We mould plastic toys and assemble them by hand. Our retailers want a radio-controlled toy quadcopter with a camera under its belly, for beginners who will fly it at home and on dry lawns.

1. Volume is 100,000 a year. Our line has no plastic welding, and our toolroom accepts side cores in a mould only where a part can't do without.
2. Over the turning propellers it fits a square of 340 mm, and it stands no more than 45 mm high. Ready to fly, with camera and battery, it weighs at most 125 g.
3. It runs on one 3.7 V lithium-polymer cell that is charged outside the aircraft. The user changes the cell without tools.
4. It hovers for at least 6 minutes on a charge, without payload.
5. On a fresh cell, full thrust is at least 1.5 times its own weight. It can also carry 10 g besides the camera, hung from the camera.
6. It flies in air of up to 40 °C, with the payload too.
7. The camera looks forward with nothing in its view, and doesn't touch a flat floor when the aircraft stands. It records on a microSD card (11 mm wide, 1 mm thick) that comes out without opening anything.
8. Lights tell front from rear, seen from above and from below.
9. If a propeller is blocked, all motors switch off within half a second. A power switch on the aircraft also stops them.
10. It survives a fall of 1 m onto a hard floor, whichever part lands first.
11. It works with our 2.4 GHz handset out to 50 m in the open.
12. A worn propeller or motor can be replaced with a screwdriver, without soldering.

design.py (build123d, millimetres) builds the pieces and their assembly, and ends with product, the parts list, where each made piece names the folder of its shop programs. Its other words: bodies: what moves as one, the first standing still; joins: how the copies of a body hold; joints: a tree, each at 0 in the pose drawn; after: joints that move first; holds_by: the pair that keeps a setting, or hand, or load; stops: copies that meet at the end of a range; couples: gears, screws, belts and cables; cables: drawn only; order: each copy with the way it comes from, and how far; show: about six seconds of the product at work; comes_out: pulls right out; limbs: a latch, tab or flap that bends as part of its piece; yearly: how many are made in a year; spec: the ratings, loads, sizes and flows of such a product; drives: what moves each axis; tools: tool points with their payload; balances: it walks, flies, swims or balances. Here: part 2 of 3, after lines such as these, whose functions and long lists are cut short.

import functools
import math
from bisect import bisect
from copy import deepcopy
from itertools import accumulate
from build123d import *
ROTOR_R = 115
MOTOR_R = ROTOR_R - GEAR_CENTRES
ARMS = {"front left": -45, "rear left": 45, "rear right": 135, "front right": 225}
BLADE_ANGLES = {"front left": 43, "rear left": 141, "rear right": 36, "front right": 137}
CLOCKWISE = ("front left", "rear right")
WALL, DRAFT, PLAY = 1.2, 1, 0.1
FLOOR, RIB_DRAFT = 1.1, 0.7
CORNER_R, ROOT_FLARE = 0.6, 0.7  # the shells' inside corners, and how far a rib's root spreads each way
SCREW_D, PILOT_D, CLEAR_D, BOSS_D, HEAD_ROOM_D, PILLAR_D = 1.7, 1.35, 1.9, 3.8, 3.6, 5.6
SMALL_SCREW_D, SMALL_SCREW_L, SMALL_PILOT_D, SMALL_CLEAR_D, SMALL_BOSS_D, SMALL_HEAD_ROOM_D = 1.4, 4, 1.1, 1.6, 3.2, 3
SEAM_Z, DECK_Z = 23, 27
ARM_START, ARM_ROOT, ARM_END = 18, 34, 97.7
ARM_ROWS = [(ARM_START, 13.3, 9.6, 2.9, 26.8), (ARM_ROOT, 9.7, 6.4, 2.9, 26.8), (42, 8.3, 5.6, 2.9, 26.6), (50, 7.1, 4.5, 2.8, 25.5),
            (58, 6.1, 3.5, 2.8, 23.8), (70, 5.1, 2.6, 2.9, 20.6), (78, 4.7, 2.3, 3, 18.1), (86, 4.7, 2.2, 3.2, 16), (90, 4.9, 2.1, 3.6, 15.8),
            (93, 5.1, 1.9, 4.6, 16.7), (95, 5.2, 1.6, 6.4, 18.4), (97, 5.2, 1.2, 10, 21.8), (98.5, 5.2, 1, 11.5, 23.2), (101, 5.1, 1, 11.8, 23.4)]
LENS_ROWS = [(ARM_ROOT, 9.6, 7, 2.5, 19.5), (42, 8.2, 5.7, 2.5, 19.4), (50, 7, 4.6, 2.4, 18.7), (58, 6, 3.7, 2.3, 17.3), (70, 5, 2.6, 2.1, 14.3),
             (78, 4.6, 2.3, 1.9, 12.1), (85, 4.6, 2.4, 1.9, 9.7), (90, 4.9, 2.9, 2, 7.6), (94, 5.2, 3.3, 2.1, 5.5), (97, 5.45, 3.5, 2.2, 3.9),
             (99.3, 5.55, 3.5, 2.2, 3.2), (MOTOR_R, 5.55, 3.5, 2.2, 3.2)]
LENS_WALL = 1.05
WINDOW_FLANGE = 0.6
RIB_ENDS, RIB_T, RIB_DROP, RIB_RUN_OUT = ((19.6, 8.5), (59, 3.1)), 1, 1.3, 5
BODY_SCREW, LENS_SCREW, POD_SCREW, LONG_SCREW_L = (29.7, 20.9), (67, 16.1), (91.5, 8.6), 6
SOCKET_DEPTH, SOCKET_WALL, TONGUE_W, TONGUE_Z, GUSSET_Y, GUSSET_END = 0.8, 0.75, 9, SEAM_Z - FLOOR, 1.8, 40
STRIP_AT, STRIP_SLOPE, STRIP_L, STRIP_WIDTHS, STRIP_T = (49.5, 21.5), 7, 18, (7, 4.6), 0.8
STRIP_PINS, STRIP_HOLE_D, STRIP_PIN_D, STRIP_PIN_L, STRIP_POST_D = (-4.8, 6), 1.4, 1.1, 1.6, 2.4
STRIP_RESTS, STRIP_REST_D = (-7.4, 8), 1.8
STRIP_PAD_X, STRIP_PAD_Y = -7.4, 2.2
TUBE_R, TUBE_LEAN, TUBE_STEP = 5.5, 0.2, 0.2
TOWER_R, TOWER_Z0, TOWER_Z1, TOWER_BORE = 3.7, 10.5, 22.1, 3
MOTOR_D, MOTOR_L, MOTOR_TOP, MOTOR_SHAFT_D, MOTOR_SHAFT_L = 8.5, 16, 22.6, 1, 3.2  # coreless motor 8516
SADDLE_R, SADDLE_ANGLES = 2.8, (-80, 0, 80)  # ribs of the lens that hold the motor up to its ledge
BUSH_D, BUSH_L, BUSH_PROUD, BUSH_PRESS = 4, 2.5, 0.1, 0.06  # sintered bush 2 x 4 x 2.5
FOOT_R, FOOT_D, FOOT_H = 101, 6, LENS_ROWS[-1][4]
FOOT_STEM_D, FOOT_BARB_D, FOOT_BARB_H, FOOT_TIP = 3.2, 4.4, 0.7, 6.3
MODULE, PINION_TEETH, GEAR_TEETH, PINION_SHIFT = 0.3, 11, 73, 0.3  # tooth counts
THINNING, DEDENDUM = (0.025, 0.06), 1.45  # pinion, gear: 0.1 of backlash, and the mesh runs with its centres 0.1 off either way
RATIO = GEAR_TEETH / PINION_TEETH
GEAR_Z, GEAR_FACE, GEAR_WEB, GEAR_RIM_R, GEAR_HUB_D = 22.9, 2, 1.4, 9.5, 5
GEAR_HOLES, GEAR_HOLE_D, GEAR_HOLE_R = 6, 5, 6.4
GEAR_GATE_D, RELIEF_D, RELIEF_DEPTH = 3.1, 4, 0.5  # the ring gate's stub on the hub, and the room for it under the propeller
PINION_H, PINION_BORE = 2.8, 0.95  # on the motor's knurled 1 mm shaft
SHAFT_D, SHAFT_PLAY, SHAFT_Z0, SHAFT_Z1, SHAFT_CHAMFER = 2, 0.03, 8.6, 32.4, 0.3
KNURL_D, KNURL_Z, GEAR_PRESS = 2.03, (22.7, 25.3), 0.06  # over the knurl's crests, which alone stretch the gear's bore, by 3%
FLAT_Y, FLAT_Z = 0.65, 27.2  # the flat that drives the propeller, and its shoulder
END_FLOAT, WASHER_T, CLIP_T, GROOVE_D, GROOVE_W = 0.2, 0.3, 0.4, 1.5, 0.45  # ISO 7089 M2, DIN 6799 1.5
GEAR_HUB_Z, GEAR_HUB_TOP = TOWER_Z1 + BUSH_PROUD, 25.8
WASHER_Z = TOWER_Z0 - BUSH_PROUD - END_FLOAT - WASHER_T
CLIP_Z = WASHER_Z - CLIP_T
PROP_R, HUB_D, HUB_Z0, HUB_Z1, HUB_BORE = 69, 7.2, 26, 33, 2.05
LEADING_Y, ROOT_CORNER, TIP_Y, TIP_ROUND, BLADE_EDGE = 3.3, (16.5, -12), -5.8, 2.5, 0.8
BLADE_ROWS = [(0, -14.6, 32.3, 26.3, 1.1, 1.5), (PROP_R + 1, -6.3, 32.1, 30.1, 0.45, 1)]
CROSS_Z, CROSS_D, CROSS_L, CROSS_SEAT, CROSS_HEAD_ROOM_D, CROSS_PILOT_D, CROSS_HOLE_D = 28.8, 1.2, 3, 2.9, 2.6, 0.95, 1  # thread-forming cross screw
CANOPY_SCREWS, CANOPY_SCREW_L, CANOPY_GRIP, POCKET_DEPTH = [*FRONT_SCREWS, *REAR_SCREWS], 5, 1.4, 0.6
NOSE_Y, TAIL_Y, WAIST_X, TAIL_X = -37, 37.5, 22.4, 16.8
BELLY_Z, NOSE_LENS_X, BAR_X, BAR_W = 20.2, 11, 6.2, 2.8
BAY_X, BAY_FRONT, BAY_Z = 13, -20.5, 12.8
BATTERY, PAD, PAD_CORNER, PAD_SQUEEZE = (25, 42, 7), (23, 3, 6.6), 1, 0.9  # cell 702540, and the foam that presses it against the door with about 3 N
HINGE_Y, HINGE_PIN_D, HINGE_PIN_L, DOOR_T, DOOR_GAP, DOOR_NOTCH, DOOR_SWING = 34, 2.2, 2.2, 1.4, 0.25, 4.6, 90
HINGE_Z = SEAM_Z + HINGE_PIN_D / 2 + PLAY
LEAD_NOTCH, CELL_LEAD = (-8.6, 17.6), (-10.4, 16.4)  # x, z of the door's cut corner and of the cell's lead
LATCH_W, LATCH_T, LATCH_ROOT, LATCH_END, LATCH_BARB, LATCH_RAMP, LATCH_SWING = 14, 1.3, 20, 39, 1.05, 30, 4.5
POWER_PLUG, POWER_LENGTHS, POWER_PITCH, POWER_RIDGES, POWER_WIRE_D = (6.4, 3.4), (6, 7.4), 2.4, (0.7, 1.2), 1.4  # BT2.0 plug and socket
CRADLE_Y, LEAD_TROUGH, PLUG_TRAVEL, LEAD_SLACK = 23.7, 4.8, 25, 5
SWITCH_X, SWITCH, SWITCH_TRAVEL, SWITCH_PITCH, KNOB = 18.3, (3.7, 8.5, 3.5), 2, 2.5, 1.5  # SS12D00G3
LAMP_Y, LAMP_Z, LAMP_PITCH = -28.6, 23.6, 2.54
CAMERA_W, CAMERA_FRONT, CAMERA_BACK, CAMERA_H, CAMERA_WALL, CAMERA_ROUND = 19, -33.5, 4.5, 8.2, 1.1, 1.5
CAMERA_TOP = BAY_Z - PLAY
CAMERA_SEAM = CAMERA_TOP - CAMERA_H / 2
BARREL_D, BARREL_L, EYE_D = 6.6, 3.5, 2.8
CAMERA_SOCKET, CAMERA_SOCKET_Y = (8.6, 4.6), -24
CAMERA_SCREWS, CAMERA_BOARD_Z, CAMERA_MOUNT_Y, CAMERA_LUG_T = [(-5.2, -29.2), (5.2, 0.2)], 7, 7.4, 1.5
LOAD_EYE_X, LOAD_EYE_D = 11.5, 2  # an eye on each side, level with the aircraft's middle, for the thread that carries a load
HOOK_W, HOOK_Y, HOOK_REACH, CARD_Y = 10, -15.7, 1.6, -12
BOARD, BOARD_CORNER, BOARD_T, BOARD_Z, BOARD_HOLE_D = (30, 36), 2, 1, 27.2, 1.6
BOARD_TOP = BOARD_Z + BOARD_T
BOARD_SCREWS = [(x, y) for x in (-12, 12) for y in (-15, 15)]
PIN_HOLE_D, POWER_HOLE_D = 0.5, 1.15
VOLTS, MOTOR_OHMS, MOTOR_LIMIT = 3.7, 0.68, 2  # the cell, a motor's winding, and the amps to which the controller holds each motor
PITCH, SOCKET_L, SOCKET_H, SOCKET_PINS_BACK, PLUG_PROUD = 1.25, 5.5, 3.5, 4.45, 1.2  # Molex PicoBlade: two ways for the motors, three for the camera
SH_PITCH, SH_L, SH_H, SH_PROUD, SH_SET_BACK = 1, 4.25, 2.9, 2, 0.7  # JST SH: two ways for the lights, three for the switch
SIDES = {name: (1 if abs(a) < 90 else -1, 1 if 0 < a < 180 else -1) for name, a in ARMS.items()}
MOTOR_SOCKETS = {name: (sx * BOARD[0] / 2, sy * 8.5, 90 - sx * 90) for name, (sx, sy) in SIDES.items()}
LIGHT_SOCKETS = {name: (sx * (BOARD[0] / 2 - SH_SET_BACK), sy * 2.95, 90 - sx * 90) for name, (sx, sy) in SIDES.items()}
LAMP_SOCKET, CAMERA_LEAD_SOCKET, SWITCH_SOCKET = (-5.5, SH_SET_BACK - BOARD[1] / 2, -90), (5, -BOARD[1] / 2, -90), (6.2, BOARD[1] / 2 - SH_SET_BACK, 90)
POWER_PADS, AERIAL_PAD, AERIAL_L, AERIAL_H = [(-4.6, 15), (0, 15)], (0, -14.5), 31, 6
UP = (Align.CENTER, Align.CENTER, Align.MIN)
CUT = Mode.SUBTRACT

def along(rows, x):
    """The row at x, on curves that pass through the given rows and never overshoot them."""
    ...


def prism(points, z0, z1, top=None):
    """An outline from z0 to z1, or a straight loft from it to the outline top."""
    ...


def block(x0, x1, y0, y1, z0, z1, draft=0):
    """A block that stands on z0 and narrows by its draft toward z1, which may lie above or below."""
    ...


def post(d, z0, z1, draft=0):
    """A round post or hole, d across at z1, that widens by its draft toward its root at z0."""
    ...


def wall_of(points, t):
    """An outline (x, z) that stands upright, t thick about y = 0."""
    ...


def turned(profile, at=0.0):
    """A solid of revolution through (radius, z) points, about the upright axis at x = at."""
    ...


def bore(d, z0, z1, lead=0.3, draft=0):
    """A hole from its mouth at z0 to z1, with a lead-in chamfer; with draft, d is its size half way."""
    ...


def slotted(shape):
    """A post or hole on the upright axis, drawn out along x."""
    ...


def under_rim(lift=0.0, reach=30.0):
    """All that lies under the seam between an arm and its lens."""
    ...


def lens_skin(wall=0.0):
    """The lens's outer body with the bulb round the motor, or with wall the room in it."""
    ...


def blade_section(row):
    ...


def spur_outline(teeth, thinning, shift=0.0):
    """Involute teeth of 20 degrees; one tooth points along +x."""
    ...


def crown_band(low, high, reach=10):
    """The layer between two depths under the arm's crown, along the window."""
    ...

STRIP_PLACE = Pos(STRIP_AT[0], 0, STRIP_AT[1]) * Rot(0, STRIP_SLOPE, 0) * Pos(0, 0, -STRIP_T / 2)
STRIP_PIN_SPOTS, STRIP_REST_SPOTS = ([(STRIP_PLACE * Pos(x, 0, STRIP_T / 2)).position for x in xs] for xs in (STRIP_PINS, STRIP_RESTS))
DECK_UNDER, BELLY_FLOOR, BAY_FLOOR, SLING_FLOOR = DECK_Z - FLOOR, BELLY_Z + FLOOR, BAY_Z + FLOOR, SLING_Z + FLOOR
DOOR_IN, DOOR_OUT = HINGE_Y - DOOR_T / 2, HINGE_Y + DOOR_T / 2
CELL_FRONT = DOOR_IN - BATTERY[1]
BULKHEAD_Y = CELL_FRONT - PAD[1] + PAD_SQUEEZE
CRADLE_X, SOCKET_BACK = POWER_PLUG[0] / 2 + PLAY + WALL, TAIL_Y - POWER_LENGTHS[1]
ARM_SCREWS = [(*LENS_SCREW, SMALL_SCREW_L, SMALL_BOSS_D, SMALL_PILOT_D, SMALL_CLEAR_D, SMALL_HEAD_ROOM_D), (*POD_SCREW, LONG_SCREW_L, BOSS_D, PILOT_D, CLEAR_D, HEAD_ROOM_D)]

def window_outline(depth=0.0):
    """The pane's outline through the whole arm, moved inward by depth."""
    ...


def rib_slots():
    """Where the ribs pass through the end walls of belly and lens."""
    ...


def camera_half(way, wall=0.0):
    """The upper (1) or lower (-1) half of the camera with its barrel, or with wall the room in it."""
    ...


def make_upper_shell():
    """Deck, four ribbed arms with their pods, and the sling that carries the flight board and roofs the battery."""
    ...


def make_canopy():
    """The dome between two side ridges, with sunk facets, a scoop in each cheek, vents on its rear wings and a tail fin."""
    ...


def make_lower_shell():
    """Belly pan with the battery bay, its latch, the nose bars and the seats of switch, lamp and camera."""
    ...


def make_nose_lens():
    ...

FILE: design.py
def make_battery_door():
    """A flap on two pins, with a nail rib. It straddles the socket's cradle, and one corner is cut for the cell's lead."""
    with BuildPart() as door:
        add(block(DOOR_GAP - BAY_X, BAY_X - DOOR_GAP, DOOR_IN, DOOR_OUT, BAY_Z + DOOR_GAP, HINGE_Z))
        with Locations((0, HINGE_Y, HINGE_Z)):
            Cylinder(HINGE_PIN_D / 2, 2 * (BAY_X + HINGE_PIN_L - 2 * PLAY), rotation=(0, 90, 0))
        chamfer(door.edges().filter_by(GeomType.CIRCLE).filter_by(lambda e: abs(e.center().X) > BAY_X), 0.3)
        with BuildSketch(Plane.XZ):
            with Locations((0, HINGE_Z)):
                RectangleRounded(2 * (CRADLE_X + DOOR_GAP + PLAY), 2 * DOOR_NOTCH, 1)
            with Locations(LEAD_NOTCH):
                RectangleRounded(10, 10, 1, align=Align.MAX)
        extrude(amount=TAIL_Y, both=True, mode=CUT)
        add(block(-6, 6, DOOR_OUT, DOOR_OUT + 1.4, BAY_FLOOR + 2.8, BAY_FLOOR + 4))
    return door.part


def make_battery_pad():
    """Self-adhesive foam, drawn unsqueezed."""
    with BuildPart() as pad:
        with BuildSketch():
            RectangleRounded(PAD[0], PAD[2], PAD_CORNER)
        extrude(amount=PAD[1])
    return pad.part


def make_arm_lens():
    """The underside of an arm, which three screws make its lower flange, with the bulb that holds the motor up and carries the foot."""
    with BuildPart() as lens:
        add(lens_skin())
        add(lens_skin(LENS_WALL), mode=CUT)
        add(under_rim(), mode=Mode.INTERSECT)
        add(rib_slots(), mode=CUT)
        inside = lens_skin(LENS_WALL / 2)
        # The tongue that carries the lens's pull into the belly, its socket and two gussets
        x, r = BODY_SCREW[0], (BOSS_D + PLAY) / 2 + SOCKET_WALL
        with BuildSketch(Plane.XY.offset(TONGUE_Z)) as tongue:
            Polygon((x - r - 0.7, -TONGUE_W / 2), (ARM_ROOT + 0.8, -TONGUE_W / 2), (ARM_ROOT + 0.8, TONGUE_W / 2), (x - r - 0.7, TONGUE_W / 2), align=None)
            fillet(tongue.vertices().group_by(Axis.X)[0], 2.5)
        extrude(amount=SEAM_Z - TONGUE_Z)
        with Locations((x, 0)):
            add(slotted(post(2 * r, SEAM_Z, SEAM_Z + SOCKET_DEPTH)))
            add(slotted(bore(BOSS_D + PLAY, SEAM_Z + SOCKET_DEPTH, SEAM_Z, 0.15)), mode=CUT)
            add(slotted(post(CLEAR_D, TONGUE_Z, SEAM_Z)), mode=CUT)
        foot, floor = ARM_ROOT + 0.8, LENS_ROWS[0][4] + LENS_WALL / 2
        with Locations((0, -GUSSET_Y), (0, GUSSET_Y)):
            add(wall_of([(foot, floor), (GUSSET_END, floor), (GUSSET_END, floor + 1), (foot + 1.2, SEAM_Z), (foot, SEAM_Z)], RIB_T))
        for x, seat, _, boss, _, clear, head_room in ARM_SCREWS:
            floor, form = seat + FLOOR, slotted if x == POD_SCREW[0] else lambda shape: shape
            add((Pos(x, 0) * form(post(boss + PLAY + 2 * SOCKET_WALL, 0, floor + SOCKET_DEPTH, RIB_DRAFT))).intersect(inside))
            with Locations((x, 0)):
                add(form(bore(boss + PLAY, floor + SOCKET_DEPTH, floor, 0.15)), mode=CUT)
                add(post(head_room, 0, seat, RIB_DRAFT), mode=CUT)
                add(form(post(clear, 0, floor)), mode=CUT)
        for rest in STRIP_REST_SPOTS:  # they hold the light strip on the window's pins
            seat = (Pos(rest.X, 0) * post(STRIP_REST_D, 13, DECK_Z)).intersect(inside)
            add(Part(seat).cut(STRIP_PLACE * block(-20, 20, -5, 5, 0, 9)))
        for angle in SADDLE_ANGLES:
            add((Pos(MOTOR_R, 0) * Rot(0, 0, angle) * block(SADDLE_R, TUBE_R, -RIB_T / 2, RIB_T / 2, FOOT_H, MOTOR_TOP - MOTOR_L, DRAFT)).intersect(inside))
        with Locations((FOOT_R, 0)):  # the foot's hole, and a flat seat for its barb
            add(bore(FOOT_STEM_D, FOOT_H, FOOT_H + 2), mode=CUT)
            add(post(FOOT_BARB_D + 2 * PLAY, FOOT_H + LENS_WALL + 0.02, FOOT_H + 2), mode=CUT)
    return lens.part


def make_arm_window():
    """The tapered pane in the top of an arm; the light strip lies on the pins of its two legs."""
    with BuildPart() as window:
        add(window_outline(PLAY).intersect(crown_band(WALL + 0.5, -0.15)))
        add(window_outline(-WINDOW_FLANGE).intersect(crown_band(WALL + 1.05, WALL + 0.05)))
        for pin in STRIP_PIN_SPOTS:
            leg = Pos(pin.X, 0) * post(STRIP_POST_D, 15, along(ARM_ROWS, pin.X)[4] - WALL - 0.3)
            add(leg.intersect(STRIP_PLACE * block(-20, 20, -5, 5, STRIP_T, 9)))
            shoulder, r = pin.Z + STRIP_T / 2, STRIP_PIN_D / 2
            add(turned([(0, shoulder - STRIP_PIN_L), (r - 0.2, shoulder - STRIP_PIN_L), (r, shoulder - STRIP_PIN_L + 0.3), (r, shoulder + 0.3), (0, shoulder + 0.3)], pin.X))
    return window.part


def make_foot():
    with BuildPart() as foot:
        Cylinder(FOOT_D / 2, FOOT_H, align=UP)
        fillet(foot.edges().sort_by(Axis.Z)[0], 1.8)
        neck, r, barb = FOOT_H + LENS_WALL + 0.02, FOOT_STEM_D / 2, FOOT_BARB_D / 2
        add(turned([(0, FOOT_H), (r, FOOT_H), (r, neck), (barb, neck), (barb, neck + FOOT_BARB_H), (r - 0.3, FOOT_TIP), (0, FOOT_TIP)]))
    return foot.part


# ---------------------------------------------------------------- rotor drive
def make_main_gear():
    with BuildPart() as gear:
        with BuildSketch(Plane.XY.offset(GEAR_Z)):
            add(spur_outline(GEAR_TEETH, THINNING[1]))
        extrude(amount=GEAR_FACE)
        add(post(2 * GEAR_RIM_R, GEAR_Z, GEAR_Z + GEAR_FACE - GEAR_WEB), mode=CUT)
        add(turned([(0, GEAR_HUB_Z), (BUSH_D / 2 - 0.1, GEAR_HUB_Z), (GEAR_HUB_D / 2, GEAR_Z), (GEAR_HUB_D / 2, GEAR_HUB_TOP), (0, GEAR_HUB_TOP)]))
        with PolarLocations(GEAR_HOLE_R, GEAR_HOLES):
            add(post(GEAR_HOLE_D, GEAR_Z, GEAR_HUB_TOP), mode=CUT)
        add(bore(KNURL_D - GEAR_PRESS, GEAR_HUB_Z, GEAR_HUB_TOP), mode=CUT)
    return gear.part


def make_pinion():
    with BuildPart() as pinion:
        with BuildSketch(Plane.XY.offset(GEAR_Z - PLAY)):
            add(spur_outline(PINION_TEETH, THINNING[0], PINION_SHIFT))
        extrude(amount=PINION_H)
        add(bore(PINION_BORE, GEAR_Z - PLAY, GEAR_Z + PINION_H), mode=CUT)
    return pinion.part


def make_rotor_shaft():
    """With a groove for the E-clip, and a flat and a plain cross hole for the propeller; the knurl under the gear is drawn plain, over its crests."""
    with BuildPart() as shaft:
        add(post(SHAFT_D - SHAFT_PLAY, SHAFT_Z0, SHAFT_Z1))
        chamfer(shaft.edges().filter_by(GeomType.CIRCLE), SHAFT_CHAMFER)
        add(post(KNURL_D, *KNURL_Z))
        add(block(-SHAFT_D, SHAFT_D, FLAT_Y, SHAFT_D, FLAT_Z, SHAFT_Z1), mode=CUT)
        with BuildSketch(Plane.XY.offset(CLIP_Z)):
            Circle(SHAFT_D)
            Circle(GROOVE_D / 2, mode=CUT)
        extrude(amount=GROOVE_W, mode=CUT)
        with Locations((0, 0, CROSS_Z)):
            Cylinder(CROSS_HOLE_D / 2, 2 * SHAFT_D, rotation=(90, 0, 0), mode=CUT)
    return shaft.part


def hub_bore():
    """A D-bore over a relief for the gear's gate: its flat takes the drive, and lands on the shaft's shoulder with the screw in line with the cross hole"""
    relief = post(RELIEF_D, HUB_Z0, HUB_Z0 + RELIEF_DEPTH, DRAFT)
    return bore(HUB_BORE, HUB_Z0 + RELIEF_DEPTH, HUB_Z1).fuse(relief).cut(block(-SHAFT_D, SHAFT_D, FLAT_Y + (HUB_BORE - SHAFT_D + SHAFT_PLAY) / 2, SHAFT_D, FLAT_Z, HUB_Z1 + 1))


@functools.cache
def make_propeller_ccw():
    """Two tapered, twisted blades that turn anticlockwise, seen from above."""
    with BuildSketch(Plane.XY.offset(HUB_Z0 - 2)) as plan:
        Polygon((0.5, -LEADING_Y + 1), ROOT_CORNER, (PROP_R, TIP_Y), (PROP_R, LEADING_Y + PLAY), (0.5, LEADING_Y + PLAY), align=None)
        fillet(plan.vertices().filter_by(lambda v: v.X > HUB_D), TIP_ROUND)
    blade = Solid.make_loft([blade_section(row) for row in BLADE_ROWS], ruled=True).intersect(Solid.extrude(plan.sketch.face(), (0, 0, 12)))
    with BuildPart() as propeller:
        add(turned([(0, HUB_Z0), (HUB_D / 2 - 0.8, HUB_Z0), (HUB_D / 2, HUB_Z1 - 2.6), (HUB_D / 2, HUB_Z1), (0, HUB_Z1)]))
        fillet(propeller.edges().sort_by(Axis.Z)[-1], 0.4)
        with PolarLocations(0, 2):
            add(blade)
        add(hub_bore(), mode=CUT)
        with Locations(CROSS_PLACE):
            add(post(CROSS_HEAD_ROOM_D, 0, 2), mode=CUT)
            add(post(CROSS_PILOT_D, 0, -CROSS_SEAT), mode=CUT)
    return propeller.part


CROSS_PLACE = Pos(0, CROSS_SEAT, CROSS_Z) * Rot(-90, 0, 0)


def make_propeller_cw():
    with BuildPart() as propeller:
        add(make_propeller_ccw())
        mirror(about=Plane.YZ, mode=Mode.REPLACE)
    return propeller.part


# ---------------------------------------------------------------- camera
def camera_openings():
    """The lens's eye and the slot for the microSD card, both on the seam."""
    eye = Solid.make_cylinder(EYE_D / 2, BARREL_L, Plane((0, CAMERA_FRONT - BARREL_L - 1, CAMERA_SEAM), z_dir=(0, 1, 0)))
    return [eye, block(-CAMERA_W / 2 - 1, -CAMERA_W / 2 + 1.5, CARD_Y - 5.8, CARD_Y + 5.8, CAMERA_SEAM - 0.7, CAMERA_SEAM + 0.7)]


def make_camera_top():
    roof = CAMERA_TOP - CAMERA_WALL
    with BuildPart() as top:
        add(camera_half(1))
        add(camera_half(1, CAMERA_WALL), mode=CUT)
        add(camera_openings(), mode=CUT)
        with Locations((0, CAMERA_SOCKET_Y, CAMERA_TOP)):
            Box(CAMERA_SOCKET[0] + 0.4, CAMERA_SOCKET[1] + 0.4, 3, mode=CUT)
        with Locations(*CAMERA_SCREWS):
            add(post(SMALL_BOSS_D, roof, CAMERA_BOARD_Z + 0.8, DRAFT))
            add(bore(SMALL_PILOT_D, CAMERA_BOARD_Z + 0.8, roof - PLAY), mode=CUT)
        # The hook, over the window that moulds it
        add(block(-HOOK_W / 2 - 0.3, HOOK_W / 2 + 0.3, HOOK_Y, HOOK_Y + HOOK_REACH + 0.3, roof, CAMERA_TOP), mode=CUT)
        with BuildSketch(Plane.YZ):
            toe = BAY_FLOOR + PLAY
            Polygon((HOOK_Y - 1.1, CAMERA_TOP), (HOOK_Y, CAMERA_TOP), (HOOK_Y, toe), (HOOK_Y + HOOK_REACH - 0.5, toe), (HOOK_Y + HOOK_REACH, toe + 0.15),
                    (HOOK_Y + HOOK_REACH, toe + FLOOR), (HOOK_Y - 1.1, toe + FLOOR), align=None)
        extrude(amount=HOOK_W / 2, both=True)
    return top.part


def make_camera_bottom():
    bottom_z = CAMERA_TOP - CAMERA_H
    with BuildPart() as bottom:
        add(camera_half(-1))
        with BuildSketch(Plane.XY.offset(CAMERA_SEAM)):  # the lug for the mounting screw, and the load's two eyes
            with Locations((0, CAMERA_MOUNT_Y - 2)):
                SlotCenterToCenter(4, PILLAR_D, rotation=90)
            SlotCenterToCenter(2 * LOAD_EYE_X, LOAD_EYE_D + 3)
            with Locations((0, CAMERA_MOUNT_Y)):
                Circle(CLEAR_D / 2, mode=CUT)
            with Locations((-LOAD_EYE_X, 0), (LOAD_EYE_X, 0)):
                Circle(LOAD_EYE_D / 2, mode=CUT)
        extrude(amount=-CAMERA_LUG_T)
        add(camera_half(-1, CAMERA_WALL), mode=CUT)
        add(camera_openings(), mode=CUT)
        with Locations(*CAMERA_SCREWS):
            add(post(PILLAR_D, bottom_z + CAMERA_WALL, CAMERA_BOARD_Z))
            add(bore(HEAD_ROOM_D, bottom_z, CAMERA_BOARD_Z - FLOOR), mode=CUT)
            add(post(SMALL_CLEAR_D, bottom_z, CAMERA_BOARD_Z), mode=CUT)
        for side in (-1, 1):  # tabs that locate the top
            x0, x1 = sorted((side * (CAMERA_W / 2 - CAMERA_WALL - PLAY), side * (CAMERA_W / 2 - 2 * CAMERA_WALL - PLAY)))
            for y in (CAMERA_SOCKET_Y + 1, CARD_Y + 8):
                add(block(x0, x1, y - 1.2, y + 1.2, CAMERA_SEAM - 0.5, CAMERA_SEAM + 1))
                add(block(x0 - 0.3 * (side < 0), x1 + 0.3 * (side > 0), y - 1.2, y + 1.2, bottom_z + CAMERA_WALL - 0.1, CAMERA_SEAM))
    return bottom.part


# ---------------------------------------------------------------- boards
def socket_pins(socket, ways=2):
    """Where a socket's pins go through the flight board, pin 1 first."""
    return [(socket_place(socket) * Pos(-SOCKET_PINS_BACK, (k - (ways - 1) / 2) * PITCH)).position for k in range(ways)]


def socket_place(socket):
    x, y, angle = socket
    return Pos(x, y, BOARD_TOP) * Rot(0, 0, angle)


TWO_WAY_SOCKETS, LIGHTING_SOCKETS = list(MOTOR_SOCKETS.values()), [*LIGHT_SOCKETS.values(), LAMP_SOCKET]


def make_flight_board():
    with BuildPart() as board:
        with BuildSketch():
            RectangleRounded(*BOARD, BOARD_CORNER)
            with Locations(*BOARD_SCREWS):
                Circle(BOARD_HOLE_D / 2, mode=CUT)
            pins = [*(p for socket in TWO_WAY_SOCKETS for p in socket_pins(socket)), *socket_pins(CAMERA_LEAD_SOCKET, 3)]
            with Locations(*((p.X, p.Y) for p in pins), AERIAL_PAD):
                Circle(PIN_HOLE_D / 2, mode=CUT)
            with Locations(*POWER_PADS):
                Circle(POWER_HOLE_D / 2, mode=CUT)
        extrude(amount=BOARD_T)
    return board.part


STRIP_OUTLINE = [(-STRIP_L / 2, -STRIP_WIDTHS[0] / 2), (STRIP_L / 2, -STRIP_WIDTHS[1] / 2), (STRIP_L / 2, STRIP_WIDTHS[1] / 2), (-STRIP_L / 2, STRIP_WIDTHS[0] / 2)]


def make_light_strip():
    with BuildPart() as strip:
        with BuildSketch():
            Polygon(*STRIP_OUTLINE, align=None)
            with Locations(*((x, 0) for x in STRIP_PINS)):
                Circle(STRIP_HOLE_D / 2, mode=CUT)
        extrude(amount=STRIP_T)
    return strip.part


def make_motor():
    """The steel can with its brush cap, and the magnet that stands inside the winding."""
    with BuildPart() as motor:
        r, z0, hole = MOTOR_D / 2, MOTOR_TOP - MOTOR_L, MOTOR_SHAFT_D / 2 + 0.02
        add(turned([(0, z0), (r - 0.6, z0), (r - 0.6, z0 + 1.2), (r, z0 + 1.2), (r, MOTOR_TOP - 0.3), (r - 0.3, MOTOR_TOP), (hole, MOTOR_TOP), (hole, z0 + 4),
                    (2.9, z0 + 4), (2.9, MOTOR_TOP - 1.5), (r - 0.5, MOTOR_TOP - 1.5), (r - 0.5, z0 + 2.4), (0, z0 + 2.4)]))
    return motor.part


def make_motor_armature():
    """Shaft and cup winding."""
    with BuildPart() as armature:
        r, z0, tip = MOTOR_SHAFT_D / 2, MOTOR_TOP - MOTOR_L + 2.5, MOTOR_TOP + MOTOR_SHAFT_L
        add(turned([(0, z0), (3.55, z0), (3.55, MOTOR_TOP - 2), (3.1, MOTOR_TOP - 2), (3.1, z0 + 1.3), (r, z0 + 1.3), (r, tip - 0.1), (r - 0.1, tip), (0, tip)]))
    return armature.part


def make_ring(outer, inner, height, edge=0.0):
    with BuildPart() as ring:
        with BuildSketch():
            Circle(outer / 2)
            Circle(inner / 2, mode=CUT)
        extrude(amount=height)
        if edge:
            chamfer(ring.edges().filter_by(GeomType.CIRCLE), edge)
    return ring.part


def make_e_clip():
    with BuildPart() as clip:
        with BuildSketch():
            Circle(2)
            Circle(GROOVE_D / 2, mode=CUT)
            Polygon((0, -0.64), (0.6, -0.64), (2.2, -0.9), (2.2, 0.9), (0.6, 0.64), (0, 0.64), align=None, mode=CUT)
        extrude(amount=CLIP_T)
    return clip.part


def make_tapping_screw(d, length):
    """A pointed pan-head screw with a cross recess."""
    with BuildPart() as screw:
        r, h = 0.95 * d, 0.83 * d
        add(turned([(0, -length), (0.1 * d, -length), (d / 2, 0.8 * d - length), (d / 2, 0), (r, 0), (r, 0.58 * h), (0.69 * r, h), (0, h)]))
        with Locations((0, 0, h)):
            Box(d, 0.22 * d, h, mode=CUT)
            Box(0.22 * d, d, h, mode=CUT)
    return screw.part


def make_socket(ways):
    """Molex PicoBlade 53048, its mouth toward +x; a slot in its floor keys the plug."""
    with BuildPart() as socket:
        half = (ways - 1) * PITCH / 2 + 1.5
        add(block(-SOCKET_L, 0, -half, half, 0, SOCKET_H))
        add(block(-3, 0, -half + 0.45, half - 0.45, 0.7, SOCKET_H - 0.4), mode=CUT)
        add(block(-3, 0, -0.5, 0.5, 0.3, 0.7), mode=CUT)
        with Locations((-SOCKET_PINS_BACK, 0)):
            with GridLocations(0, PITCH, 1, ways):
                add(post(0.44, 0, -BOARD_T - 1))
    return socket.part


def make_plug(ways, grip=0.02):
    """Molex PicoBlade 51021, as it sits in its socket."""
    with BuildPart() as plug:
        half = (ways - 1) * PITCH / 2 + 1.5
        add(block(-3, 0, -half + 0.45 - grip, half - 0.45 + grip, 0.7 - grip, SOCKET_H - 0.4 + grip))
        add(block(-3, 0, -0.45, 0.45, 0.35, 0.7))
        add(block(0, PLUG_PROUD, -half, half, 0.5, SOCKET_H - 0.3))
    return plug.part


def make_sh_socket(ways):
    """JST SH, side entry and surface mounted, its mouth toward +x; a slot in each side keys the plug."""
    with BuildPart() as socket:
        half = (ways - 1) * SH_PITCH / 2 + 1.5
        add(block(-SH_L, 0, -half, half, 0, SH_H))
        add(block(-3, 0, -half + 0.7, half - 0.7, 0.5, SH_H - 0.5), mode=CUT)
        add(block(-3, 0, -half + 0.35, half - 0.35, 0.5, 1.2), mode=CUT)
    return socket.part


def make_sh_plug(ways, grip=0.02):
    """JST SHR, as it sits in its socket."""
    with BuildPart() as plug:
        half = (ways - 1) * SH_PITCH / 2 + 1.5
        add(block(-3, 0, -half + 0.7 - grip, half - 0.7 + grip, 0.5 - grip, SH_H - 0.5 + grip))
        add(block(-3, 0, -half + 0.4, half - 0.4, 0.55, 1.15))
        add(block(0, SH_PROUD, -half, half, 0.1, SH_H))
    return plug.part


def power_key(z0, z1, grip=0.0):
    """The keyed section of a BT2.0 plug."""
    x, y = POWER_PLUG[0] / 2 - 0.6 + grip, POWER_PLUG[1] / 2 - 0.6 + grip
    return prism([(-x, -y), (x, -y), (x, y - 0.7), (x - 0.7, y), (0.7 - x, y), (-x, y - 0.7)], z0, z1)


def make_battery_socket():
    with BuildPart() as socket:
        Box(*POWER_PLUG, POWER_LENGTHS[1], align=UP)
        with Locations((0, 0, POWER_LENGTHS[1] - POWER_RIDGES[1])):  # the ridges for the fingers
            Box(POWER_PLUG[0] + 2 * POWER_RIDGES[0], POWER_PLUG[1], POWER_RIDGES[1], align=UP)
        add(power_key(0, 3), mode=CUT)
    return socket.part


def make_battery_plug():
    with BuildPart() as plug:
        with Locations((0, 0, -POWER_LENGTHS[0])):
            Box(*POWER_PLUG, POWER_LENGTHS[0], align=UP)
        add(power_key(0, 3, 0.02))
    return plug.part


def make_battery():
    with BuildPart() as battery:
        Box(*BATTERY, align=UP)
        fillet(battery.edges().filter_by(Axis.Y), 1.5)
    return battery.part


def make_switch():
    """Knob down, and its three pins cropped."""
    with BuildPart() as switch:
        Box(*SWITCH, align=UP)
        with Locations((0, 0, SWITCH[2])):
            with GridLocations(0, SWITCH_PITCH, 1, 3):
                Box(0.3, 0.5, 1.6, align=UP)
        Box(KNOB + PLAY, KNOB + SWITCH_TRAVEL, 1, align=UP, mode=CUT)
        with Locations((0, 0, 0.4)):
            Box(KNOB + 0.7, KNOB + 2 * SWITCH_TRAVEL + 1, 1.2, align=UP, mode=CUT)
    return switch.part


def make_switch_slider():
    """Drawn switched on."""
    with BuildPart() as slider:
        with Locations((0, -SWITCH_TRAVEL / 2, -3)):
            Box(KNOB, KNOB, 3.5, align=UP)
        with Locations((0, -SWITCH_TRAVEL / 2, 0.45)):
            Box(KNOB + 0.6, KNOB + SWITCH_TRAVEL, 1.1, align=UP)
    return slider.part


def make_nose_lamp():
    """A 3 mm LED with its legs cropped."""
    with BuildPart() as lamp:
        Cylinder(1.5, 5.2, align=UP)
        fillet(lamp.edges().sort_by(Axis.Z)[-1], 1.4)
        Cylinder(1.9, 1, align=UP)
        with GridLocations(LAMP_PITCH, 0, 2, 1):
            add(block(-0.25, 0.25, -0.25, 0.25, 0, -2))
    return lamp.part


def make_aerial():
    """A quarter wave of stiff wire: up from its pad, then aft under the canopy's crown."""
    with BuildPart() as aerial:
        with BuildLine():
            FilletPolyline((0, 0, -BOARD_T - 0.5), (0, 0, AERIAL_H), (0, AERIAL_L - AERIAL_H, AERIAL_H), radius=2)
        with BuildSketch(Plane.XY.offset(-BOARD_T - 0.5)):
            Circle(0.22)
        sweep()
    return aerial.part


def make_camera_module():
    """Board, lens holder, microSD slot and three-way socket."""
    with BuildPart() as module:
        top, half = CAMERA_BOARD_Z + 0.8, CAMERA_W / 2 - 2 * CAMERA_WALL - 0.3
        add(block(-half, half, CAMERA_FRONT + 2, CAMERA_BACK - 2, CAMERA_BOARD_Z, top))
        with Locations(*CAMERA_SCREWS):
            add(post(SMALL_CLEAR_D, CAMERA_BOARD_Z, top), mode=CUT)
        add(block(-2.2, 2.2, CAMERA_FRONT + 1.3, CAMERA_FRONT + 5.5, CAMERA_BOARD_Z - 0.6, CAMERA_SEAM + 2.4))
        with Locations(Pos(0, CAMERA_FRONT + 1.3, CAMERA_SEAM) * Rot(90, 0, 0)):
            add(post(3.8, 0, BARREL_L))
            add(post(EYE_D - 0.2, 0, BARREL_L + 1.1))
        add(block(-half, half - 2, CARD_Y - 7, CARD_Y + 7, top, top + 1.9))
        add(block(-half, half - 4, CARD_Y - 5.6, CARD_Y + 5.6, CAMERA_SEAM - 0.5, CAMERA_SEAM + 0.5), mode=CUT)
        with Locations((0, CAMERA_SOCKET_Y, top)):
            Box(*CAMERA_SOCKET, CAMERA_TOP - 0.3 - top, align=UP)
        with Locations(CAMERA_PLUG_PLACE):
            add(make_plug(3, 0), mode=CUT)
    return module.part


CAMERA_PLUG_PLACE = Pos(0, CAMERA_SOCKET_Y + 1.9, CAMERA_TOP - 0.3) * Rot(0, 0, 90) * Rot(0, -90, 0)
POWER_PLACE = Pos(0, TAIL_Y, SLING_FLOOR + POWER_PLUG[1] / 2) * Rot(90, 0, 0)
LAMP_PLACE = Pos(0, LAMP_Y, LAMP_Z) * Rot(90, 0, 0)
ARM_PLACES = {name: Rot(0, 0, angle) for name, angle in ARMS.items()}
FRONT, REAR = [ARM_PLACES[n] for n in ARMS if "front" in n], [ARM_PLACES[n] for n in ARMS if "rear" in n]

ROTOR_PLACES = {name: Pos((place * Pos(ROTOR_R, 0)).position) * Rot(0, 0, BLADE_ANGLES[name]) for name, place in ARM_PLACES.items()}
FROM_BELOW = Rot(180, 0, 0)

if __name__ == "__main__":
    gear, pinion, shaft, foot = make_main_gear(), make_pinion(), make_rotor_shaft(), make_foot()
    lens, window, strip, cw, ccw = make_arm_lens(), make_arm_window(), make_light_strip(), make_propeller_cw(), make_propeller_ccw()
    motor, armature, clip = make_motor(), make_motor_armature(), make_e_clip()
    bush, washer = make_ring(BUSH_D, SHAFT_D, BUSH_L, 0.15), make_ring(5, 2.2, WASHER_T)
    screw, long_screw = make_tapping_screw(SCREW_D, CANOPY_SCREW_L), make_tapping_screw(SCREW_D, LONG_SCREW_L)
    small_screw, case_screw = make_tapping_screw(SMALL_SCREW_D, SMALL_SCREW_L), make_tapping_screw(SMALL_SCREW_D, 5)
    cross_screw = make_tapping_screw(CROSS_D, CROSS_L)
    socket, plug, wide_plug, light_socket, light_plug = make_socket(2), make_plug(2), make_plug(3), make_sh_socket(2), make_sh_plug(2)
    arms = ARM_PLACES.values()
    assembly = Compound(children=[
        Location() * make_upper_shell(),  # Upper shell-1
        Location() * make_canopy(),  # Canopy-1
        Location() * make_lower_shell(),  # Lower shell-1
        Location() * make_battery_door(),  # Battery door-1
        Location() * make_nose_lens(),  # Nose lens-1
        *[arm * lens for arm in FRONT],  # Blue arm lens
        *[arm * lens for arm in REAR],  # Red arm lens
        *[arm * window for arm in FRONT],  # Blue arm window
        *[arm * window for arm in REAR],  # Red arm window
        *[arm * STRIP_PLACE * strip for arm in FRONT],  # Blue light strip
        *[arm * STRIP_PLACE * strip for arm in REAR],  # Red light strip
        *[arm * Pos(FOOT_R, 0) * foot for arm in arms],  # Foot
        *[ARM_PLACES[name] * Pos(MOTOR_R, 0) * motor for name in ARMS if name not in CLOCKWISE],  # Motor CW
        *[ARM_PLACES[name] * Pos(MOTOR_R, 0) * motor for name in CLOCKWISE],  # Motor CCW
        *[ARM_PLACES[name] * Pos(MOTOR_R, 0) * armature for name in ARMS if name not in CLOCKWISE],  # Armature CW
        *[ARM_PLACES[name] * Pos(MOTOR_R, 0) * armature for name in CLOCKWISE],  # Armature CCW
        *[arm * Pos(MOTOR_R, 0) * Rot(0, 0, 180 / PINION_TEETH) * pinion for arm in arms],  # Pinion
        *[arm * Pos(ROTOR_R, 0) * Rot(0, 0, 180 - 180 / GEAR_HOLES) * gear for arm in arms],  # Main gear
        *[arm * Pos(ROTOR_R, 0, z) * bush for arm in arms for z in (TOWER_Z0 - BUSH_PROUD, GEAR_HUB_Z - BUSH_L)],  # Bush
        *[rotor * shaft for rotor in ROTOR_PLACES.values()],  # Rotor shaft
        *[arm * Pos(ROTOR_R, 0, WASHER_Z) * washer for arm in arms],  # Thrust washer
        *[arm * Pos(ROTOR_R, 0, CLIP_Z) * Rot(0, 0, 180) * clip for arm in arms],  # E-clip
        *[ROTOR_PLACES[name] * cw for name in ARMS if name in CLOCKWISE],  # Propeller CW
        *[ROTOR_PLACES[name] * ccw for name in ARMS if name not in CLOCKWISE],  # Propeller CCW
        *[rotor * CROSS_PLACE * cross_screw for rotor in ROTOR_PLACES.values()],  # Propeller screw
        *[arm * Pos(POD_SCREW[0], 0, POD_SCREW[1]) * FROM_BELOW * long_screw for arm in arms],  # Pod screw
        *[arm * Pos(LENS_SCREW[0], 0, LENS_SCREW[1]) * FROM_BELOW * small_screw for arm in arms],  # Lens screw
        *[Pos(x, y, z - CANOPY_GRIP) * FROM_BELOW * screw for x, y, z in CANOPY_SCREWS],  # Canopy screw
        *[arm * Pos(BODY_SCREW[0], 0, BODY_SCREW[1]) * FROM_BELOW * long_screw for arm in arms],  # Body screw
        Pos(0, 0, BOARD_Z) * make_flight_board(),  # Flight board-1
        *[Pos(x, y, BOARD_TOP) * small_screw for x, y in BOARD_SCREWS],  # Board screw
        *[socket_place(s) * socket for s in TWO_WAY_SOCKETS],  # Two-way socket
        *[socket_place(s) * plug for s in TWO_WAY_SOCKETS],  # Two-way plug
        *[socket_place(s) * light_socket for s in LIGHTING_SOCKETS],  # Light socket
        *[socket_place(s) * light_plug for s in LIGHTING_SOCKETS],  # Light plug
        socket_place(SWITCH_SOCKET) * make_sh_socket(3),  # Switch socket-1
        socket_place(SWITCH_SOCKET) * make_sh_plug(3),  # Switch plug-1
        socket_place(CAMERA_LEAD_SOCKET) * make_socket(3),  # Three-way socket-1
        *[place * wide_plug for place in (socket_place(CAMERA_LEAD_SOCKET), CAMERA_PLUG_PLACE)],  # Three-way plug
        Pos(*AERIAL_PAD, BOARD_TOP) * make_aerial(),  # Aerial-1
        Pos(0, CELL_FRONT + BATTERY[1] / 2, BAY_FLOOR) * make_battery(),  # Battery-1
        Pos(0, BULKHEAD_Y, BAY_FLOOR + CORNER_R + PAD[2] / 2) * Rot(-90, 0, 0) * make_battery_pad(),  # Battery pad-1
        POWER_PLACE * make_battery_socket(),  # Battery socket-1
        POWER_PLACE * make_battery_plug(),  # Battery plug-1
        Pos(SWITCH_X, 0, BELLY_FLOOR) * make_switch(),  # Power switch-1
        Pos(SWITCH_X, 0, BELLY_FLOOR) * make_switch_slider(),  # Switch slider-1
        LAMP_PLACE * make_nose_lamp(),  # Nose lamp-1
        Location() * make_camera_top(),  # Camera top-1
        Location() * make_camera_bottom(),  # Camera bottom-1
        Location() * make_camera_module(),  # Camera module-1
        *[Pos(x, y, CAMERA_BOARD_Z - FLOOR) * FROM_BELOW * case_screw for x, y in CAMERA_SCREWS],  # Camera case screw
        Pos(0, CAMERA_MOUNT_Y, CAMERA_SEAM - CAMERA_LUG_T) * FROM_BELOW * screw,  # Camera screw-1
    ])


# ---------------------------------------------------------------- wiring
def spot(place, x, y, z):
    return (place * Pos(x, y, z)).position


def way(place, x, y, z=0):
    return list((spot(place, x, y, z) - place.position).normalized())


def lead(d, colour, points, ways, bodies=None):
    """A wire through points on the frame, or on the bodies named; ways gives its direction at some of them, by their number."""
    points = [Vector(p) for p in points]
    steps = [(b - a).normalized() for a, b in zip(points, points[1:])]
    smooth = [steps[0], *(a + b for a, b in zip(steps, steps[1:])), steps[-1]]
    for k, direction in ways.items():
        smooth[k] = Vector(direction)
    return {"d": d, "finish": f"{colour} plastic", "through": [[on, list(p), list(w.normalized())] for on, p, w in zip(bodies or ["frame"] * len(points), points, smooth)]}


def plug_end(socket, k, ways=2):
    return spot(socket_place(socket), PLUG_PROUD, (k - (ways - 1) / 2) * PITCH, 1.9)


def sh_plug_end(socket, k, ways=2):
    return spot(socket_place(socket), SH_PROUD, (k - (ways - 1) / 2) * SH_PITCH, 1.6)


def arm_leads(name):
    """Two motor wires from the bulb and two light wires from the strip, between the arm's keel and its rib, to their plugs."""
    arm, (sx, sy), leads = ARM_PLACES[name], SIDES[name], []
    waist = -sx * sy  # the side of the arm that faces the body's waist
    body = lambda x, y, z: Vector(sx * x, sy * y, z)
    for k, colour in enumerate(("white", "black") if name in CLOCKWISE else ("red", "blue")):  # a clockwise rotor has an anticlockwise motor
        s = (2 * k - 1) * waist
        in_arm = [(100.5 + 0.8 * s, 2.45 + 0.45 * s, MOTOR_TOP - MOTOR_L), (97.5 + 0.3 * s, 2.5 + 0.4 * s, 6.6 - 0.2 * s), (94.8, 2.8 + 0.2 * s, 9.3 - 0.6 * s),
                  (91.5, 2.85, 11.8 - 0.45 * s), (86, 2 + 0.4 * s, 13), (78, 1.9 + 0.4 * s, 15), (67, 2.6 + 0.4 * s, 18.6), (59, 2.1 + 0.4 * s, 19.1), (50, 2.1 + 0.4 * s, 20.4),
                  (41, 3.2 + 0.4 * s, 21.4), (35.4, 3.9 + 0.4 * s, 23.7), (29, 4.9 + 0.4 * s, 24.2)]
        end = plug_end(MOTOR_SOCKETS[name], k)
        rise = [body(20.1 + 0.3 * s, 11.9 - 0.3 * s, 24.4), body(18.8, 8.9 - 0.6 * s, 27.3)]
        leads.append(lead(0.7, colour, [*(spot(arm, x, waist * y, z) for x, y, z in in_arm), *rise, end], {0: way(arm, -1, 0, -0.38 - 0.1 * s), -3: body(-1, -1, 0.3), -2: body(0, -0.3, 1), -1: body(-1, 0, 0)}))
    for k, colour in enumerate(("red", "black")):
        s = (2 * k - 1) * waist
        pad = spot(arm * STRIP_PLACE, STRIP_PAD_X, waist * s * STRIP_PAD_Y, STRIP_T + 0.25)
        in_arm = [(39.6, 1.2 + 1.4 * s, 23.6), (36, 2.2 + 0.4 * s, 24), (30, 2.8 + 0.3 * s, 24.4), (25, 2.8 + 0.4 * s, 24)]
        end = sh_plug_end(LIGHT_SOCKETS[name], k)
        rise = [body(17.1 + 0.35 * s, 11, 24.3), body(17.5 + 0.35 * s, 6.6, 25.2), body(18.4 + 0.1 * s, 3.5 - 0.6 * s, 27.8)]
        leads.append(lead(0.5, colour, [pad, *(spot(arm, x, waist * y, z) for x, y, z in in_arm), *rise, end], {-2: body(0, -0.5, 1), -1: body(-1, 0, 0)}))
    return leads


def power_leads():
    """The cell's 40 mm lead leaves by the door's cut corner and loops to its plug outside; the socket's lead runs over the deck to the board."""
    leads, aft, ahead = [], (0, 1, 0), (0, -1, 0)
    for colour, s, (x, pad_y) in zip(("red", "black"), (-1, 1), POWER_PADS):
        plug, socket = (spot(POWER_PLACE, s * POWER_PITCH / 2, 0, z) for z in (-POWER_LENGTHS[0], POWER_LENGTHS[1]))
        cell = Vector(CELL_LEAD[0] - s * (POWER_WIRE_D + PLAY) / 2, DOOR_IN, CELL_LEAD[1])
        outside, behind = Vector(cell.X, plug.Y + LEAD_SLACK, cell.Z), plug + Vector(0, LEAD_SLACK)
        apex = (outside + behind) / 2 + Vector(aft) * (behind - outside).length / 2
        leads.append(lead(POWER_WIRE_D, colour, [cell, outside, apex, behind, plug], {1: aft, 2: behind - outside, 3: ahead}, ["cell"] * 2 + ["plug"] * 3))
        deck = (0.85 * socket.X + 0.15 * x, CRADLE_Y, DECK_Z + 1)
        leads.append(lead(POWER_WIRE_D, colour, [socket, deck, (x, pad_y, BOARD_TOP + POWER_WIRE_D / 2)], {0: ahead, 1: ((x - socket.X) / 10, -1, 0.65), 2: (0, -1, -0.15)}))
    return leads


def body_leads():
    """The wires of switch, nose lamp and camera."""
    leads, aft, ahead, up = [], (0, 1, 0), (0, -1, 0), (0, 0, 1)
    for k, colour in enumerate(("red", "black")):
        s = 2 * k - 1
        pin = (SWITCH_X - 0.15, (k - 1) * SWITCH_PITCH, BELLY_FLOOR + SWITCH[2] + 0.8)
        leads.append(lead(0.6, "yellow", [pin, (15.5 + 0.35 * s, 2.4 + s, 25.5), (15.5 + 0.35 * s, 13.5, 25.3), (15.8 + 0.35 * s, 18, 27.6),
                                          (13, 21.8 + 0.5 * s, 28.1), (9, 22.3 + 0.6 * s, 29.3), sh_plug_end(SWITCH_SOCKET, k + 1, 3)], {0: (-1, 0.3, 0), 1: aft, -1: ahead}))
        end = sh_plug_end(LAMP_SOCKET, k)
        leads.append(lead(0.5, colour, [(s * LAMP_PITCH / 2, LAMP_Y + 2, LAMP_Z), (-1.2 + 0.9 * s, -24.2 + 0.3 * s, 24.4), (-3.8 + 0.6 * s, -23.4, 27.6), end + Vector(0, -1.8, -0.3), end],
                          {0: aft, -1: aft}))
    for k in range(3):
        start, end = spot(CAMERA_PLUG_PLACE, PLUG_PROUD, (1 - k) * PITCH, 1.9), plug_end(CAMERA_LEAD_SOCKET, k, 3)
        out, back = 1.3 + 0.65 * k, 11.8 - 0.65 * k  # 40 mm of it lie in a loop over the board, so that the camera comes down to the hand still plugged in
        loop = [(out, CAMERA_SOCKET_Y, BELLY_Z), (out, CAMERA_SOCKET_Y + 0.6, DECK_Z + 1), (out, -18.5, 32.5), (out + 0.3, -13, 33), (6.6, -8.3 - 0.65 * k, 33), (back, -13.5, 32),
                (back, end.Y - 0.2, end.Z + 0.2), ((back + end.X) / 2, end.Y - 0.2 - (back - end.X) / 2, end.Z)]
        leads.append(lead(0.6, "white", [start, *loop, end], {0: up, 1: up, 4: aft, 5: (1, 0, 0), -3: ahead, -2: (-1, 0, 0), -1: aft}))
    return leads


# ---------------------------------------------------------------- the product
def coloured(piece, name):
    """The copy of a lens, window or strip on that arm: blue in front, red behind."""
    return f"{'Blue' if 'front' in name else 'Red'} {piece}-{1 if 'left' in name else 2}"


def handed(piece, name):
    """The copy of a propeller, motor or armature on that arm; the gearing turns a motor against its propeller."""
    clockwise = (name in CLOCKWISE) == (piece == "Propeller")
    return f"{piece} {'CW' if clockwise else 'CCW'}-{1 if 'left' in name else 2}"


def copies(piece, count):
    return [f"{piece}-{k + 1}" for k in range(count)]


def put(what, direction, travel):
    return {"put": what if isinstance(what, list) else [what], "from": list(direction), "travel": travel}


ABOVE, BELOW = (0, 0, 1), (0, 0, -1)
NUMBERED = list(enumerate(ARMS, 1))
# The plugs on the flight board: each copy, its socket's copy, and their place
PLUGS = [(f"{kind} plug-{k}", f"{kind} socket-{k}", place)
         for kind, places in (("Two-way", TWO_WAY_SOCKETS), ("Light", LIGHTING_SOCKETS), ("Switch", [SWITCH_SOCKET]), ("Three-way", [CAMERA_LEAD_SOCKET])) for k, place in enumerate(places, 1)]
SOLDERED = [*(socket for _, socket, _ in PLUGS), "Aerial-1"]
SPIN = {name: [0, 0, -1 if name in CLOCKWISE else 1] for name in ARMS}


def drive_steps(k, name):
    return [put(f"Bush-{2 * k}", ABOVE, 8), put(f"Bush-{2 * k - 1}", BELOW, 12),
            {"group": f"spindle {k}", "steps": [{"put": [f"Rotor shaft-{k}"]}, put(f"Main gear-{k}", ABOVE, 12)]},
            put(f"@spindle {k}", ABOVE, 20), put(f"Thrust washer-{k}", BELOW, 12), put(f"E-clip-{k}", way(ARM_PLACES[name], 1, 0), 18)]


def arm_steps(k, name):
    """The shell lies on its back, so each of these stays where it is laid; the lens brings only its snapped-in foot."""
    return [{"group": f"motor {k}", "steps": [{"put": [handed("Motor", name), handed("Armature", name)]}, put(f"Pinion-{k}", ABOVE, 6)]},
            {"group": f"lens {k}", "steps": [{"put": [coloured("arm lens", name)]}, put(f"Foot-{k}", BELOW, 8)]},
            put(f"@motor {k}", BELOW, 28), put(coloured("arm window", name), BELOW, 26), put(coloured("light strip", name), BELOW, 24),
            put(f"@lens {k}", BELOW, 28), put([f"Pod screw-{k}", f"Lens screw-{k}"], BELOW, 24)]


def plug_step(copy, socket):
    return {"put": [copy], "path": [[3.2 * v for v in way(socket_place(socket), 1, 0)], [0, 0, 12]]}


WHITE, BLUE, RED = "#f4f4f6 plastic", "#1673c4 plastic", "#d2141c plastic"
moulded = lambda folder, material="ABS", finish=WHITE: {"folder": folder, "material": material, "finish": finish}
MOTORS = {hand: f"brushed coreless motor 8516 {hand}, knurled shaft, {MOTOR_OHMS} ohm winding, 3.7 V, 2 A, 37000 rpm at 1.14 mNm" for hand in ("CW", "CCW")}
SLIDE_SWITCH = "slide switch SS12D00G3, SPDT, 0.5 A"
connector = lambda name, grams: {"bought": name, "material": "PA6", "finish": "#ece6d2 plastic", "grams": grams}

product = {
    "name": "Toy quadcopter with belly camera",
    "yearly": 100000,
    "balances": True,
    "pieces": {
        "Upper shell": moulded("upper_shell", "PC/ABS"),  # takes up hardly any water, so the motors' seats keep their grip; a can reaches about 87 C with the payload on a hot day
        "Canopy": moulded("canopy"),
        "Lower shell": moulded("lower_shell"),
        "Battery door": moulded("battery_door"),
        "Nose lens": moulded("nose_lens", "PC", RED),
        "Blue arm lens": moulded("arm_lens", "PC", BLUE),
        "Red arm lens": moulded("arm_lens", "PC", RED),
        "Blue arm window": moulded("arm_window", "PC", BLUE),
        "Red arm window": moulded("arm_window", "PC", RED),
        "Foot": moulded("foot", "rubber NR", "black rubber"),
        "Battery pad": {"folder": "battery_pad", "material": "foam", "finish": "black rubber"},
        "Main gear": moulded("main_gear", "acetal (POM)"),
        "Pinion": moulded("pinion", "PA6"),
        "Propeller CW": moulded("propeller_cw", "PP"),
        "Propeller CCW": moulded("propeller_ccw", "PP"),
        "Camera top": moulded("camera_top"),
        "Camera bottom": moulded("camera_bottom"),
        "Rotor shaft": {"folder": "rotor_shaft", "material": "stainless steel 304", "finish": "stainless steel"},
        "Flight board": {"folder": "flight_board", "material": "FR4", "finish": "green"},
        "Blue light strip": {"folder": "blue_light_strip", "material": "FR4", "finish": "white"},
        "Red light strip": {"folder": "red_light_strip", "material": "FR4", "finish": "white"},
        **{f"Motor {hand}": {"bought": name, "material": "steel", "finish": "nickel", "grams": 3.4} for hand, name in MOTORS.items()},
        **{f"Armature {hand}": {"bought": name, "material": "steel", "finish": "stainless steel", "grams": 0.6} for hand, name in MOTORS.items()},
        "Bush": {"bought": "oil-filled sintered bronze bush 2 x 4 x 2.5", "material": "sintered bronze", "finish": "bronze", "grams": 0.16},
        "Thrust washer": {"bought": "ISO7089 M2"},
        "E-clip": {"bought": "DIN6799 1.5"},
        "Propeller screw": {"bought": "TAPPING 1.2x3"},
        "Pod screw": {"bought": "TAPPING 1.7x6"},
        "Lens screw": {"bought": "TAPPING 1.4x4"},
        "Canopy screw": {"bought": "TAPPING 1.7x5"},
        "Body screw": {"bought": "TAPPING 1.7x6"},
        "Camera screw": {"bought": "TAPPING 1.7x5"},
        "Camera case screw": {"bought": "TAPPING 1.4x5"},
        "Board screw": {"bought": "TAPPING 1.4x4"},
        "Two-way socket": connector("Molex PicoBlade 53048-0210 socket, 2 A", 0.09),
        "Two-way plug": connector("Molex PicoBlade 51021-0200 plug, 2 A", 0.04),
        "Light socket": connector("JST SH SM02B-SRSS-TB socket, 1 A", 0.06),
        "Light plug": connector("JST SH SHR-02V-S-B plug, 1 A", 0.03),
        "Switch socket": connector("JST SH SM03B-SRSS-TB socket, 1 A", 0.08),
        "Switch plug": connector("JST SH SHR-03V-S-B plug, 1 A", 0.04),
        "Three-way socket": connector("Molex PicoBlade 53048-0310 socket, 2 A", 0.12),
        "Three-way plug": connector("Molex PicoBlade 51021-0300 plug, 2 A", 0.06),
        "Battery socket": connector("BT2.0 battery socket, 9 A", 0.3),
        "Battery plug": connector("BT2.0 battery plug, 9 A", 0.3),
        "Aerial": {"bought": "2.4 GHz wire aerial, 31 mm", "material": "copper", "finish": "tin", "grams": 0.05},
        "Battery": {"bought": "LiPo pouch cell 702540, 3.7 V 500 mAh 20C, with protection circuit (10 A cut-off) and thermistor", "finish": "aluminium", "grams": 16},
        "Power switch": {"bought": SLIDE_SWITCH, "material": "steel", "finish": "nickel", "grams": 0.25},
        "Switch slider": {"bought": SLIDE_SWITCH, "material": "PA6", "finish": "black plastic", "grams": 0.03},
        "Nose lamp": {"bought": "red LED, 3 mm round, with built-in resistor, 3 to 5 V, 8 mA", "finish": RED, "grams": 0.1},
        "Camera module": {"bought": "0.3 MP camera module with 30 degree lens and microSD slot, 3.7 V 0.15 A", "finish": "black plastic", "grams": 4.5},
    },
    "bodies": {
        "frame": ["Upper shell-1"],
        **{f"{name} rotor": [f"Rotor shaft-{k}", f"Main gear-{k}", handed("Propeller", name), f"Propeller screw-{k}", f"E-clip-{k}", f"Thrust washer-{k}"] for k, name in NUMBERED},
        **{f"{name} motor": [handed("Armature", name), f"Pinion-{k}"] for k, name in NUMBERED},
        "door": ["Battery door-1"],
        "slider": ["Switch slider-1"],
        "plug": ["Battery plug-1"],
        "cell": ["Battery-1"],
    },
    "joins": [
        *(join for k, name in NUMBERED for join in (
            *([copy, "Upper shell-1", "press"] for copy in (f"Bush-{2 * k - 1}", f"Bush-{2 * k}", handed("Motor", name))),
            [f"Pinion-{k}", handed("Armature", name), "press"], [f"Main gear-{k}", f"Rotor shaft-{k}", "press"],
            [f"Foot-{k}", coloured("arm lens", name), "snap"])),
        *([copy, "Flight board-1", "solder"] for copy in SOLDERED),
        *([plug, socket, "press"] for plug, socket, _ in PLUGS), ["Three-way plug-2", "Camera module-1", "press"],
        ["Battery pad-1", "Lower shell-1", "glue"],
    ],
    "joints": [
        *({"name": f"{name} {body}", "type": "hinge", "on": "frame", "moves": f"{name} {body}", "at": list(spot(ARM_PLACES[name], r, 0, z)), "axis": SPIN[name]}
          for name in ARMS for body, r, z in (("rotor", ROTOR_R, TOWER_Z1 - 1), ("motor", MOTOR_R, MOTOR_TOP - 1))),
        {"name": "door", "type": "hinge", "on": "frame", "moves": "door", "at": [0, HINGE_Y, HINGE_Z], "axis": [1, 0, 0], "range": [0, DOOR_SWING],
         "after": {"plug": PLUG_TRAVEL, "latch": LATCH_SWING}, "holds_by": ["Lower shell-1", "Battery door-1"]},
        # To change the cell: pull the plug, press the latch, lift the door and draw the cell out by its corners.
        {"name": "plug", "type": "slide", "on": "frame", "moves": "plug", "at": list(POWER_PLACE.position), "axis": [0, 1, 0], "range": [0, PLUG_TRAVEL], "comes_out": True,
         "holds_by": ["Battery plug-1", "Battery socket-1"]},
        {"name": "cell", "type": "slide", "on": "frame", "moves": "cell", "at": [0, 0, BAY_FLOOR + BATTERY[2] / 2], "axis": [0, 1, 0], "range": [0, TAIL_Y - CELL_FRONT], "comes_out": True,
         "after": {"plug": PLUG_TRAVEL, "latch": LATCH_SWING, "door": DOOR_SWING}, "holds_by": ["Battery pad-1", "Battery-1"]},
        {"name": "switch", "type": "slide", "on": "frame", "moves": "slider", "at": [SWITCH_X, 0, BELLY_FLOOR + 1], "axis": [0, 1, 0], "range": [0, SWITCH_TRAVEL],
         "holds_by": ["Power switch-1", "Switch slider-1"]},
    ],
    "limbs": [{"name": "latch", "of": "Lower shell-1", "box": [[-LATCH_W / 2 - 0.5, LATCH_ROOT, BAY_Z - LATCH_T - 0.5], [LATCH_W / 2 + 0.5, LATCH_END + 1, BAY_FLOOR + 0.5]],
               "at": [0, LATCH_ROOT, BAY_Z + FLOOR / 2], "axis": [-1, 0, 0], "range": [0, LATCH_SWING]}],
    "stops": [{"joint": "door", "at": 0, "between": ["Battery door-1", "Lower shell-1"]}, {"joint": "door", "at": DOOR_SWING, "between": ["Battery door-1", "Upper shell-1"]},
              *({"joint": "switch", "at": at, "between": ["Switch slider-1", "Power switch-1"]} for at in (0, SWITCH_TRAVEL))],
    "couples": [{"follows": f"{name} motor", "drive": f"{name} rotor", "ratio": -RATIO, "between": [f"Pinion-{k}", f"Main gear-{k}"]} for k, name in NUMBERED],
    # Motor 0.7 mNm for a whole flight and 1.14 at its limit of 2 A, through 73:11 at 88%. With its payload the aircraft hovers at 4200 rpm and 3.9 mNm.
    "drives": [{"joint": f"{name} rotor", "by": [handed("Motor", name), handed("Armature", name)], "rated": 0.004, "peak": 0.0066, "speed": 5400 * 6, "brake": False} for k, name in NUMBERED],
    "tools": [{"on": "Camera bottom-1", "at": [0, 0, CAMERA_TOP - CAMERA_H], "payload_kg": 0.01}],
    # VBAT   3.7 V, 3.5 A in hover, 8.3 A at the motors' limit: cell with its cut-off, BT2.0 plug and 22 AWG pair to J1 of the flight board; it feeds the four motors
    # VSW    3.7 V, 0.3 A: VBAT through the 0.5 A fuse F1 and the power switch (J11, yellow pair); it feeds the regulator, lights and camera.
    #        With the switch open the gate resistors hold Q1 to Q4 off, which stops the rotors
    # +3V0   3 V, 40 mA: regulator U4; it feeds the controller U1, the inertial sensor U2, the radio U3 and the current amplifier U5, all on the board
    # Motors, 0.68 ohm: MOSFETs Q1 to Q4 with flywheel diodes, sockets J2 to J5, a 28 AWG pair along each arm. At a standstill one would draw about 5 A.
    #        U1 reads each one's shunt (R12 to R15) through U5, 0.5 V an amp, in every pulse and holds it to 2 A by the duty. It reads VBAT too;
    #        a motor that for 0.2 s draws over half of what duty x VBAT would drive through it at a standstill is blocked, and all four stop
    # Light strips, 24 mA each: MOSFET Q5, sockets J6 to J9, a 32 AWG pair into each arm; nose lamp, 8 mA: Q5, socket J10, with the same pins
    # Camera, 0.15 A: socket J12 (VSW, ground, trigger), three white wires. There are no brakes, encoders or fans
    "cables": [*(wire for name in ARMS for wire in arm_leads(name)), *power_leads(), *body_leads()],
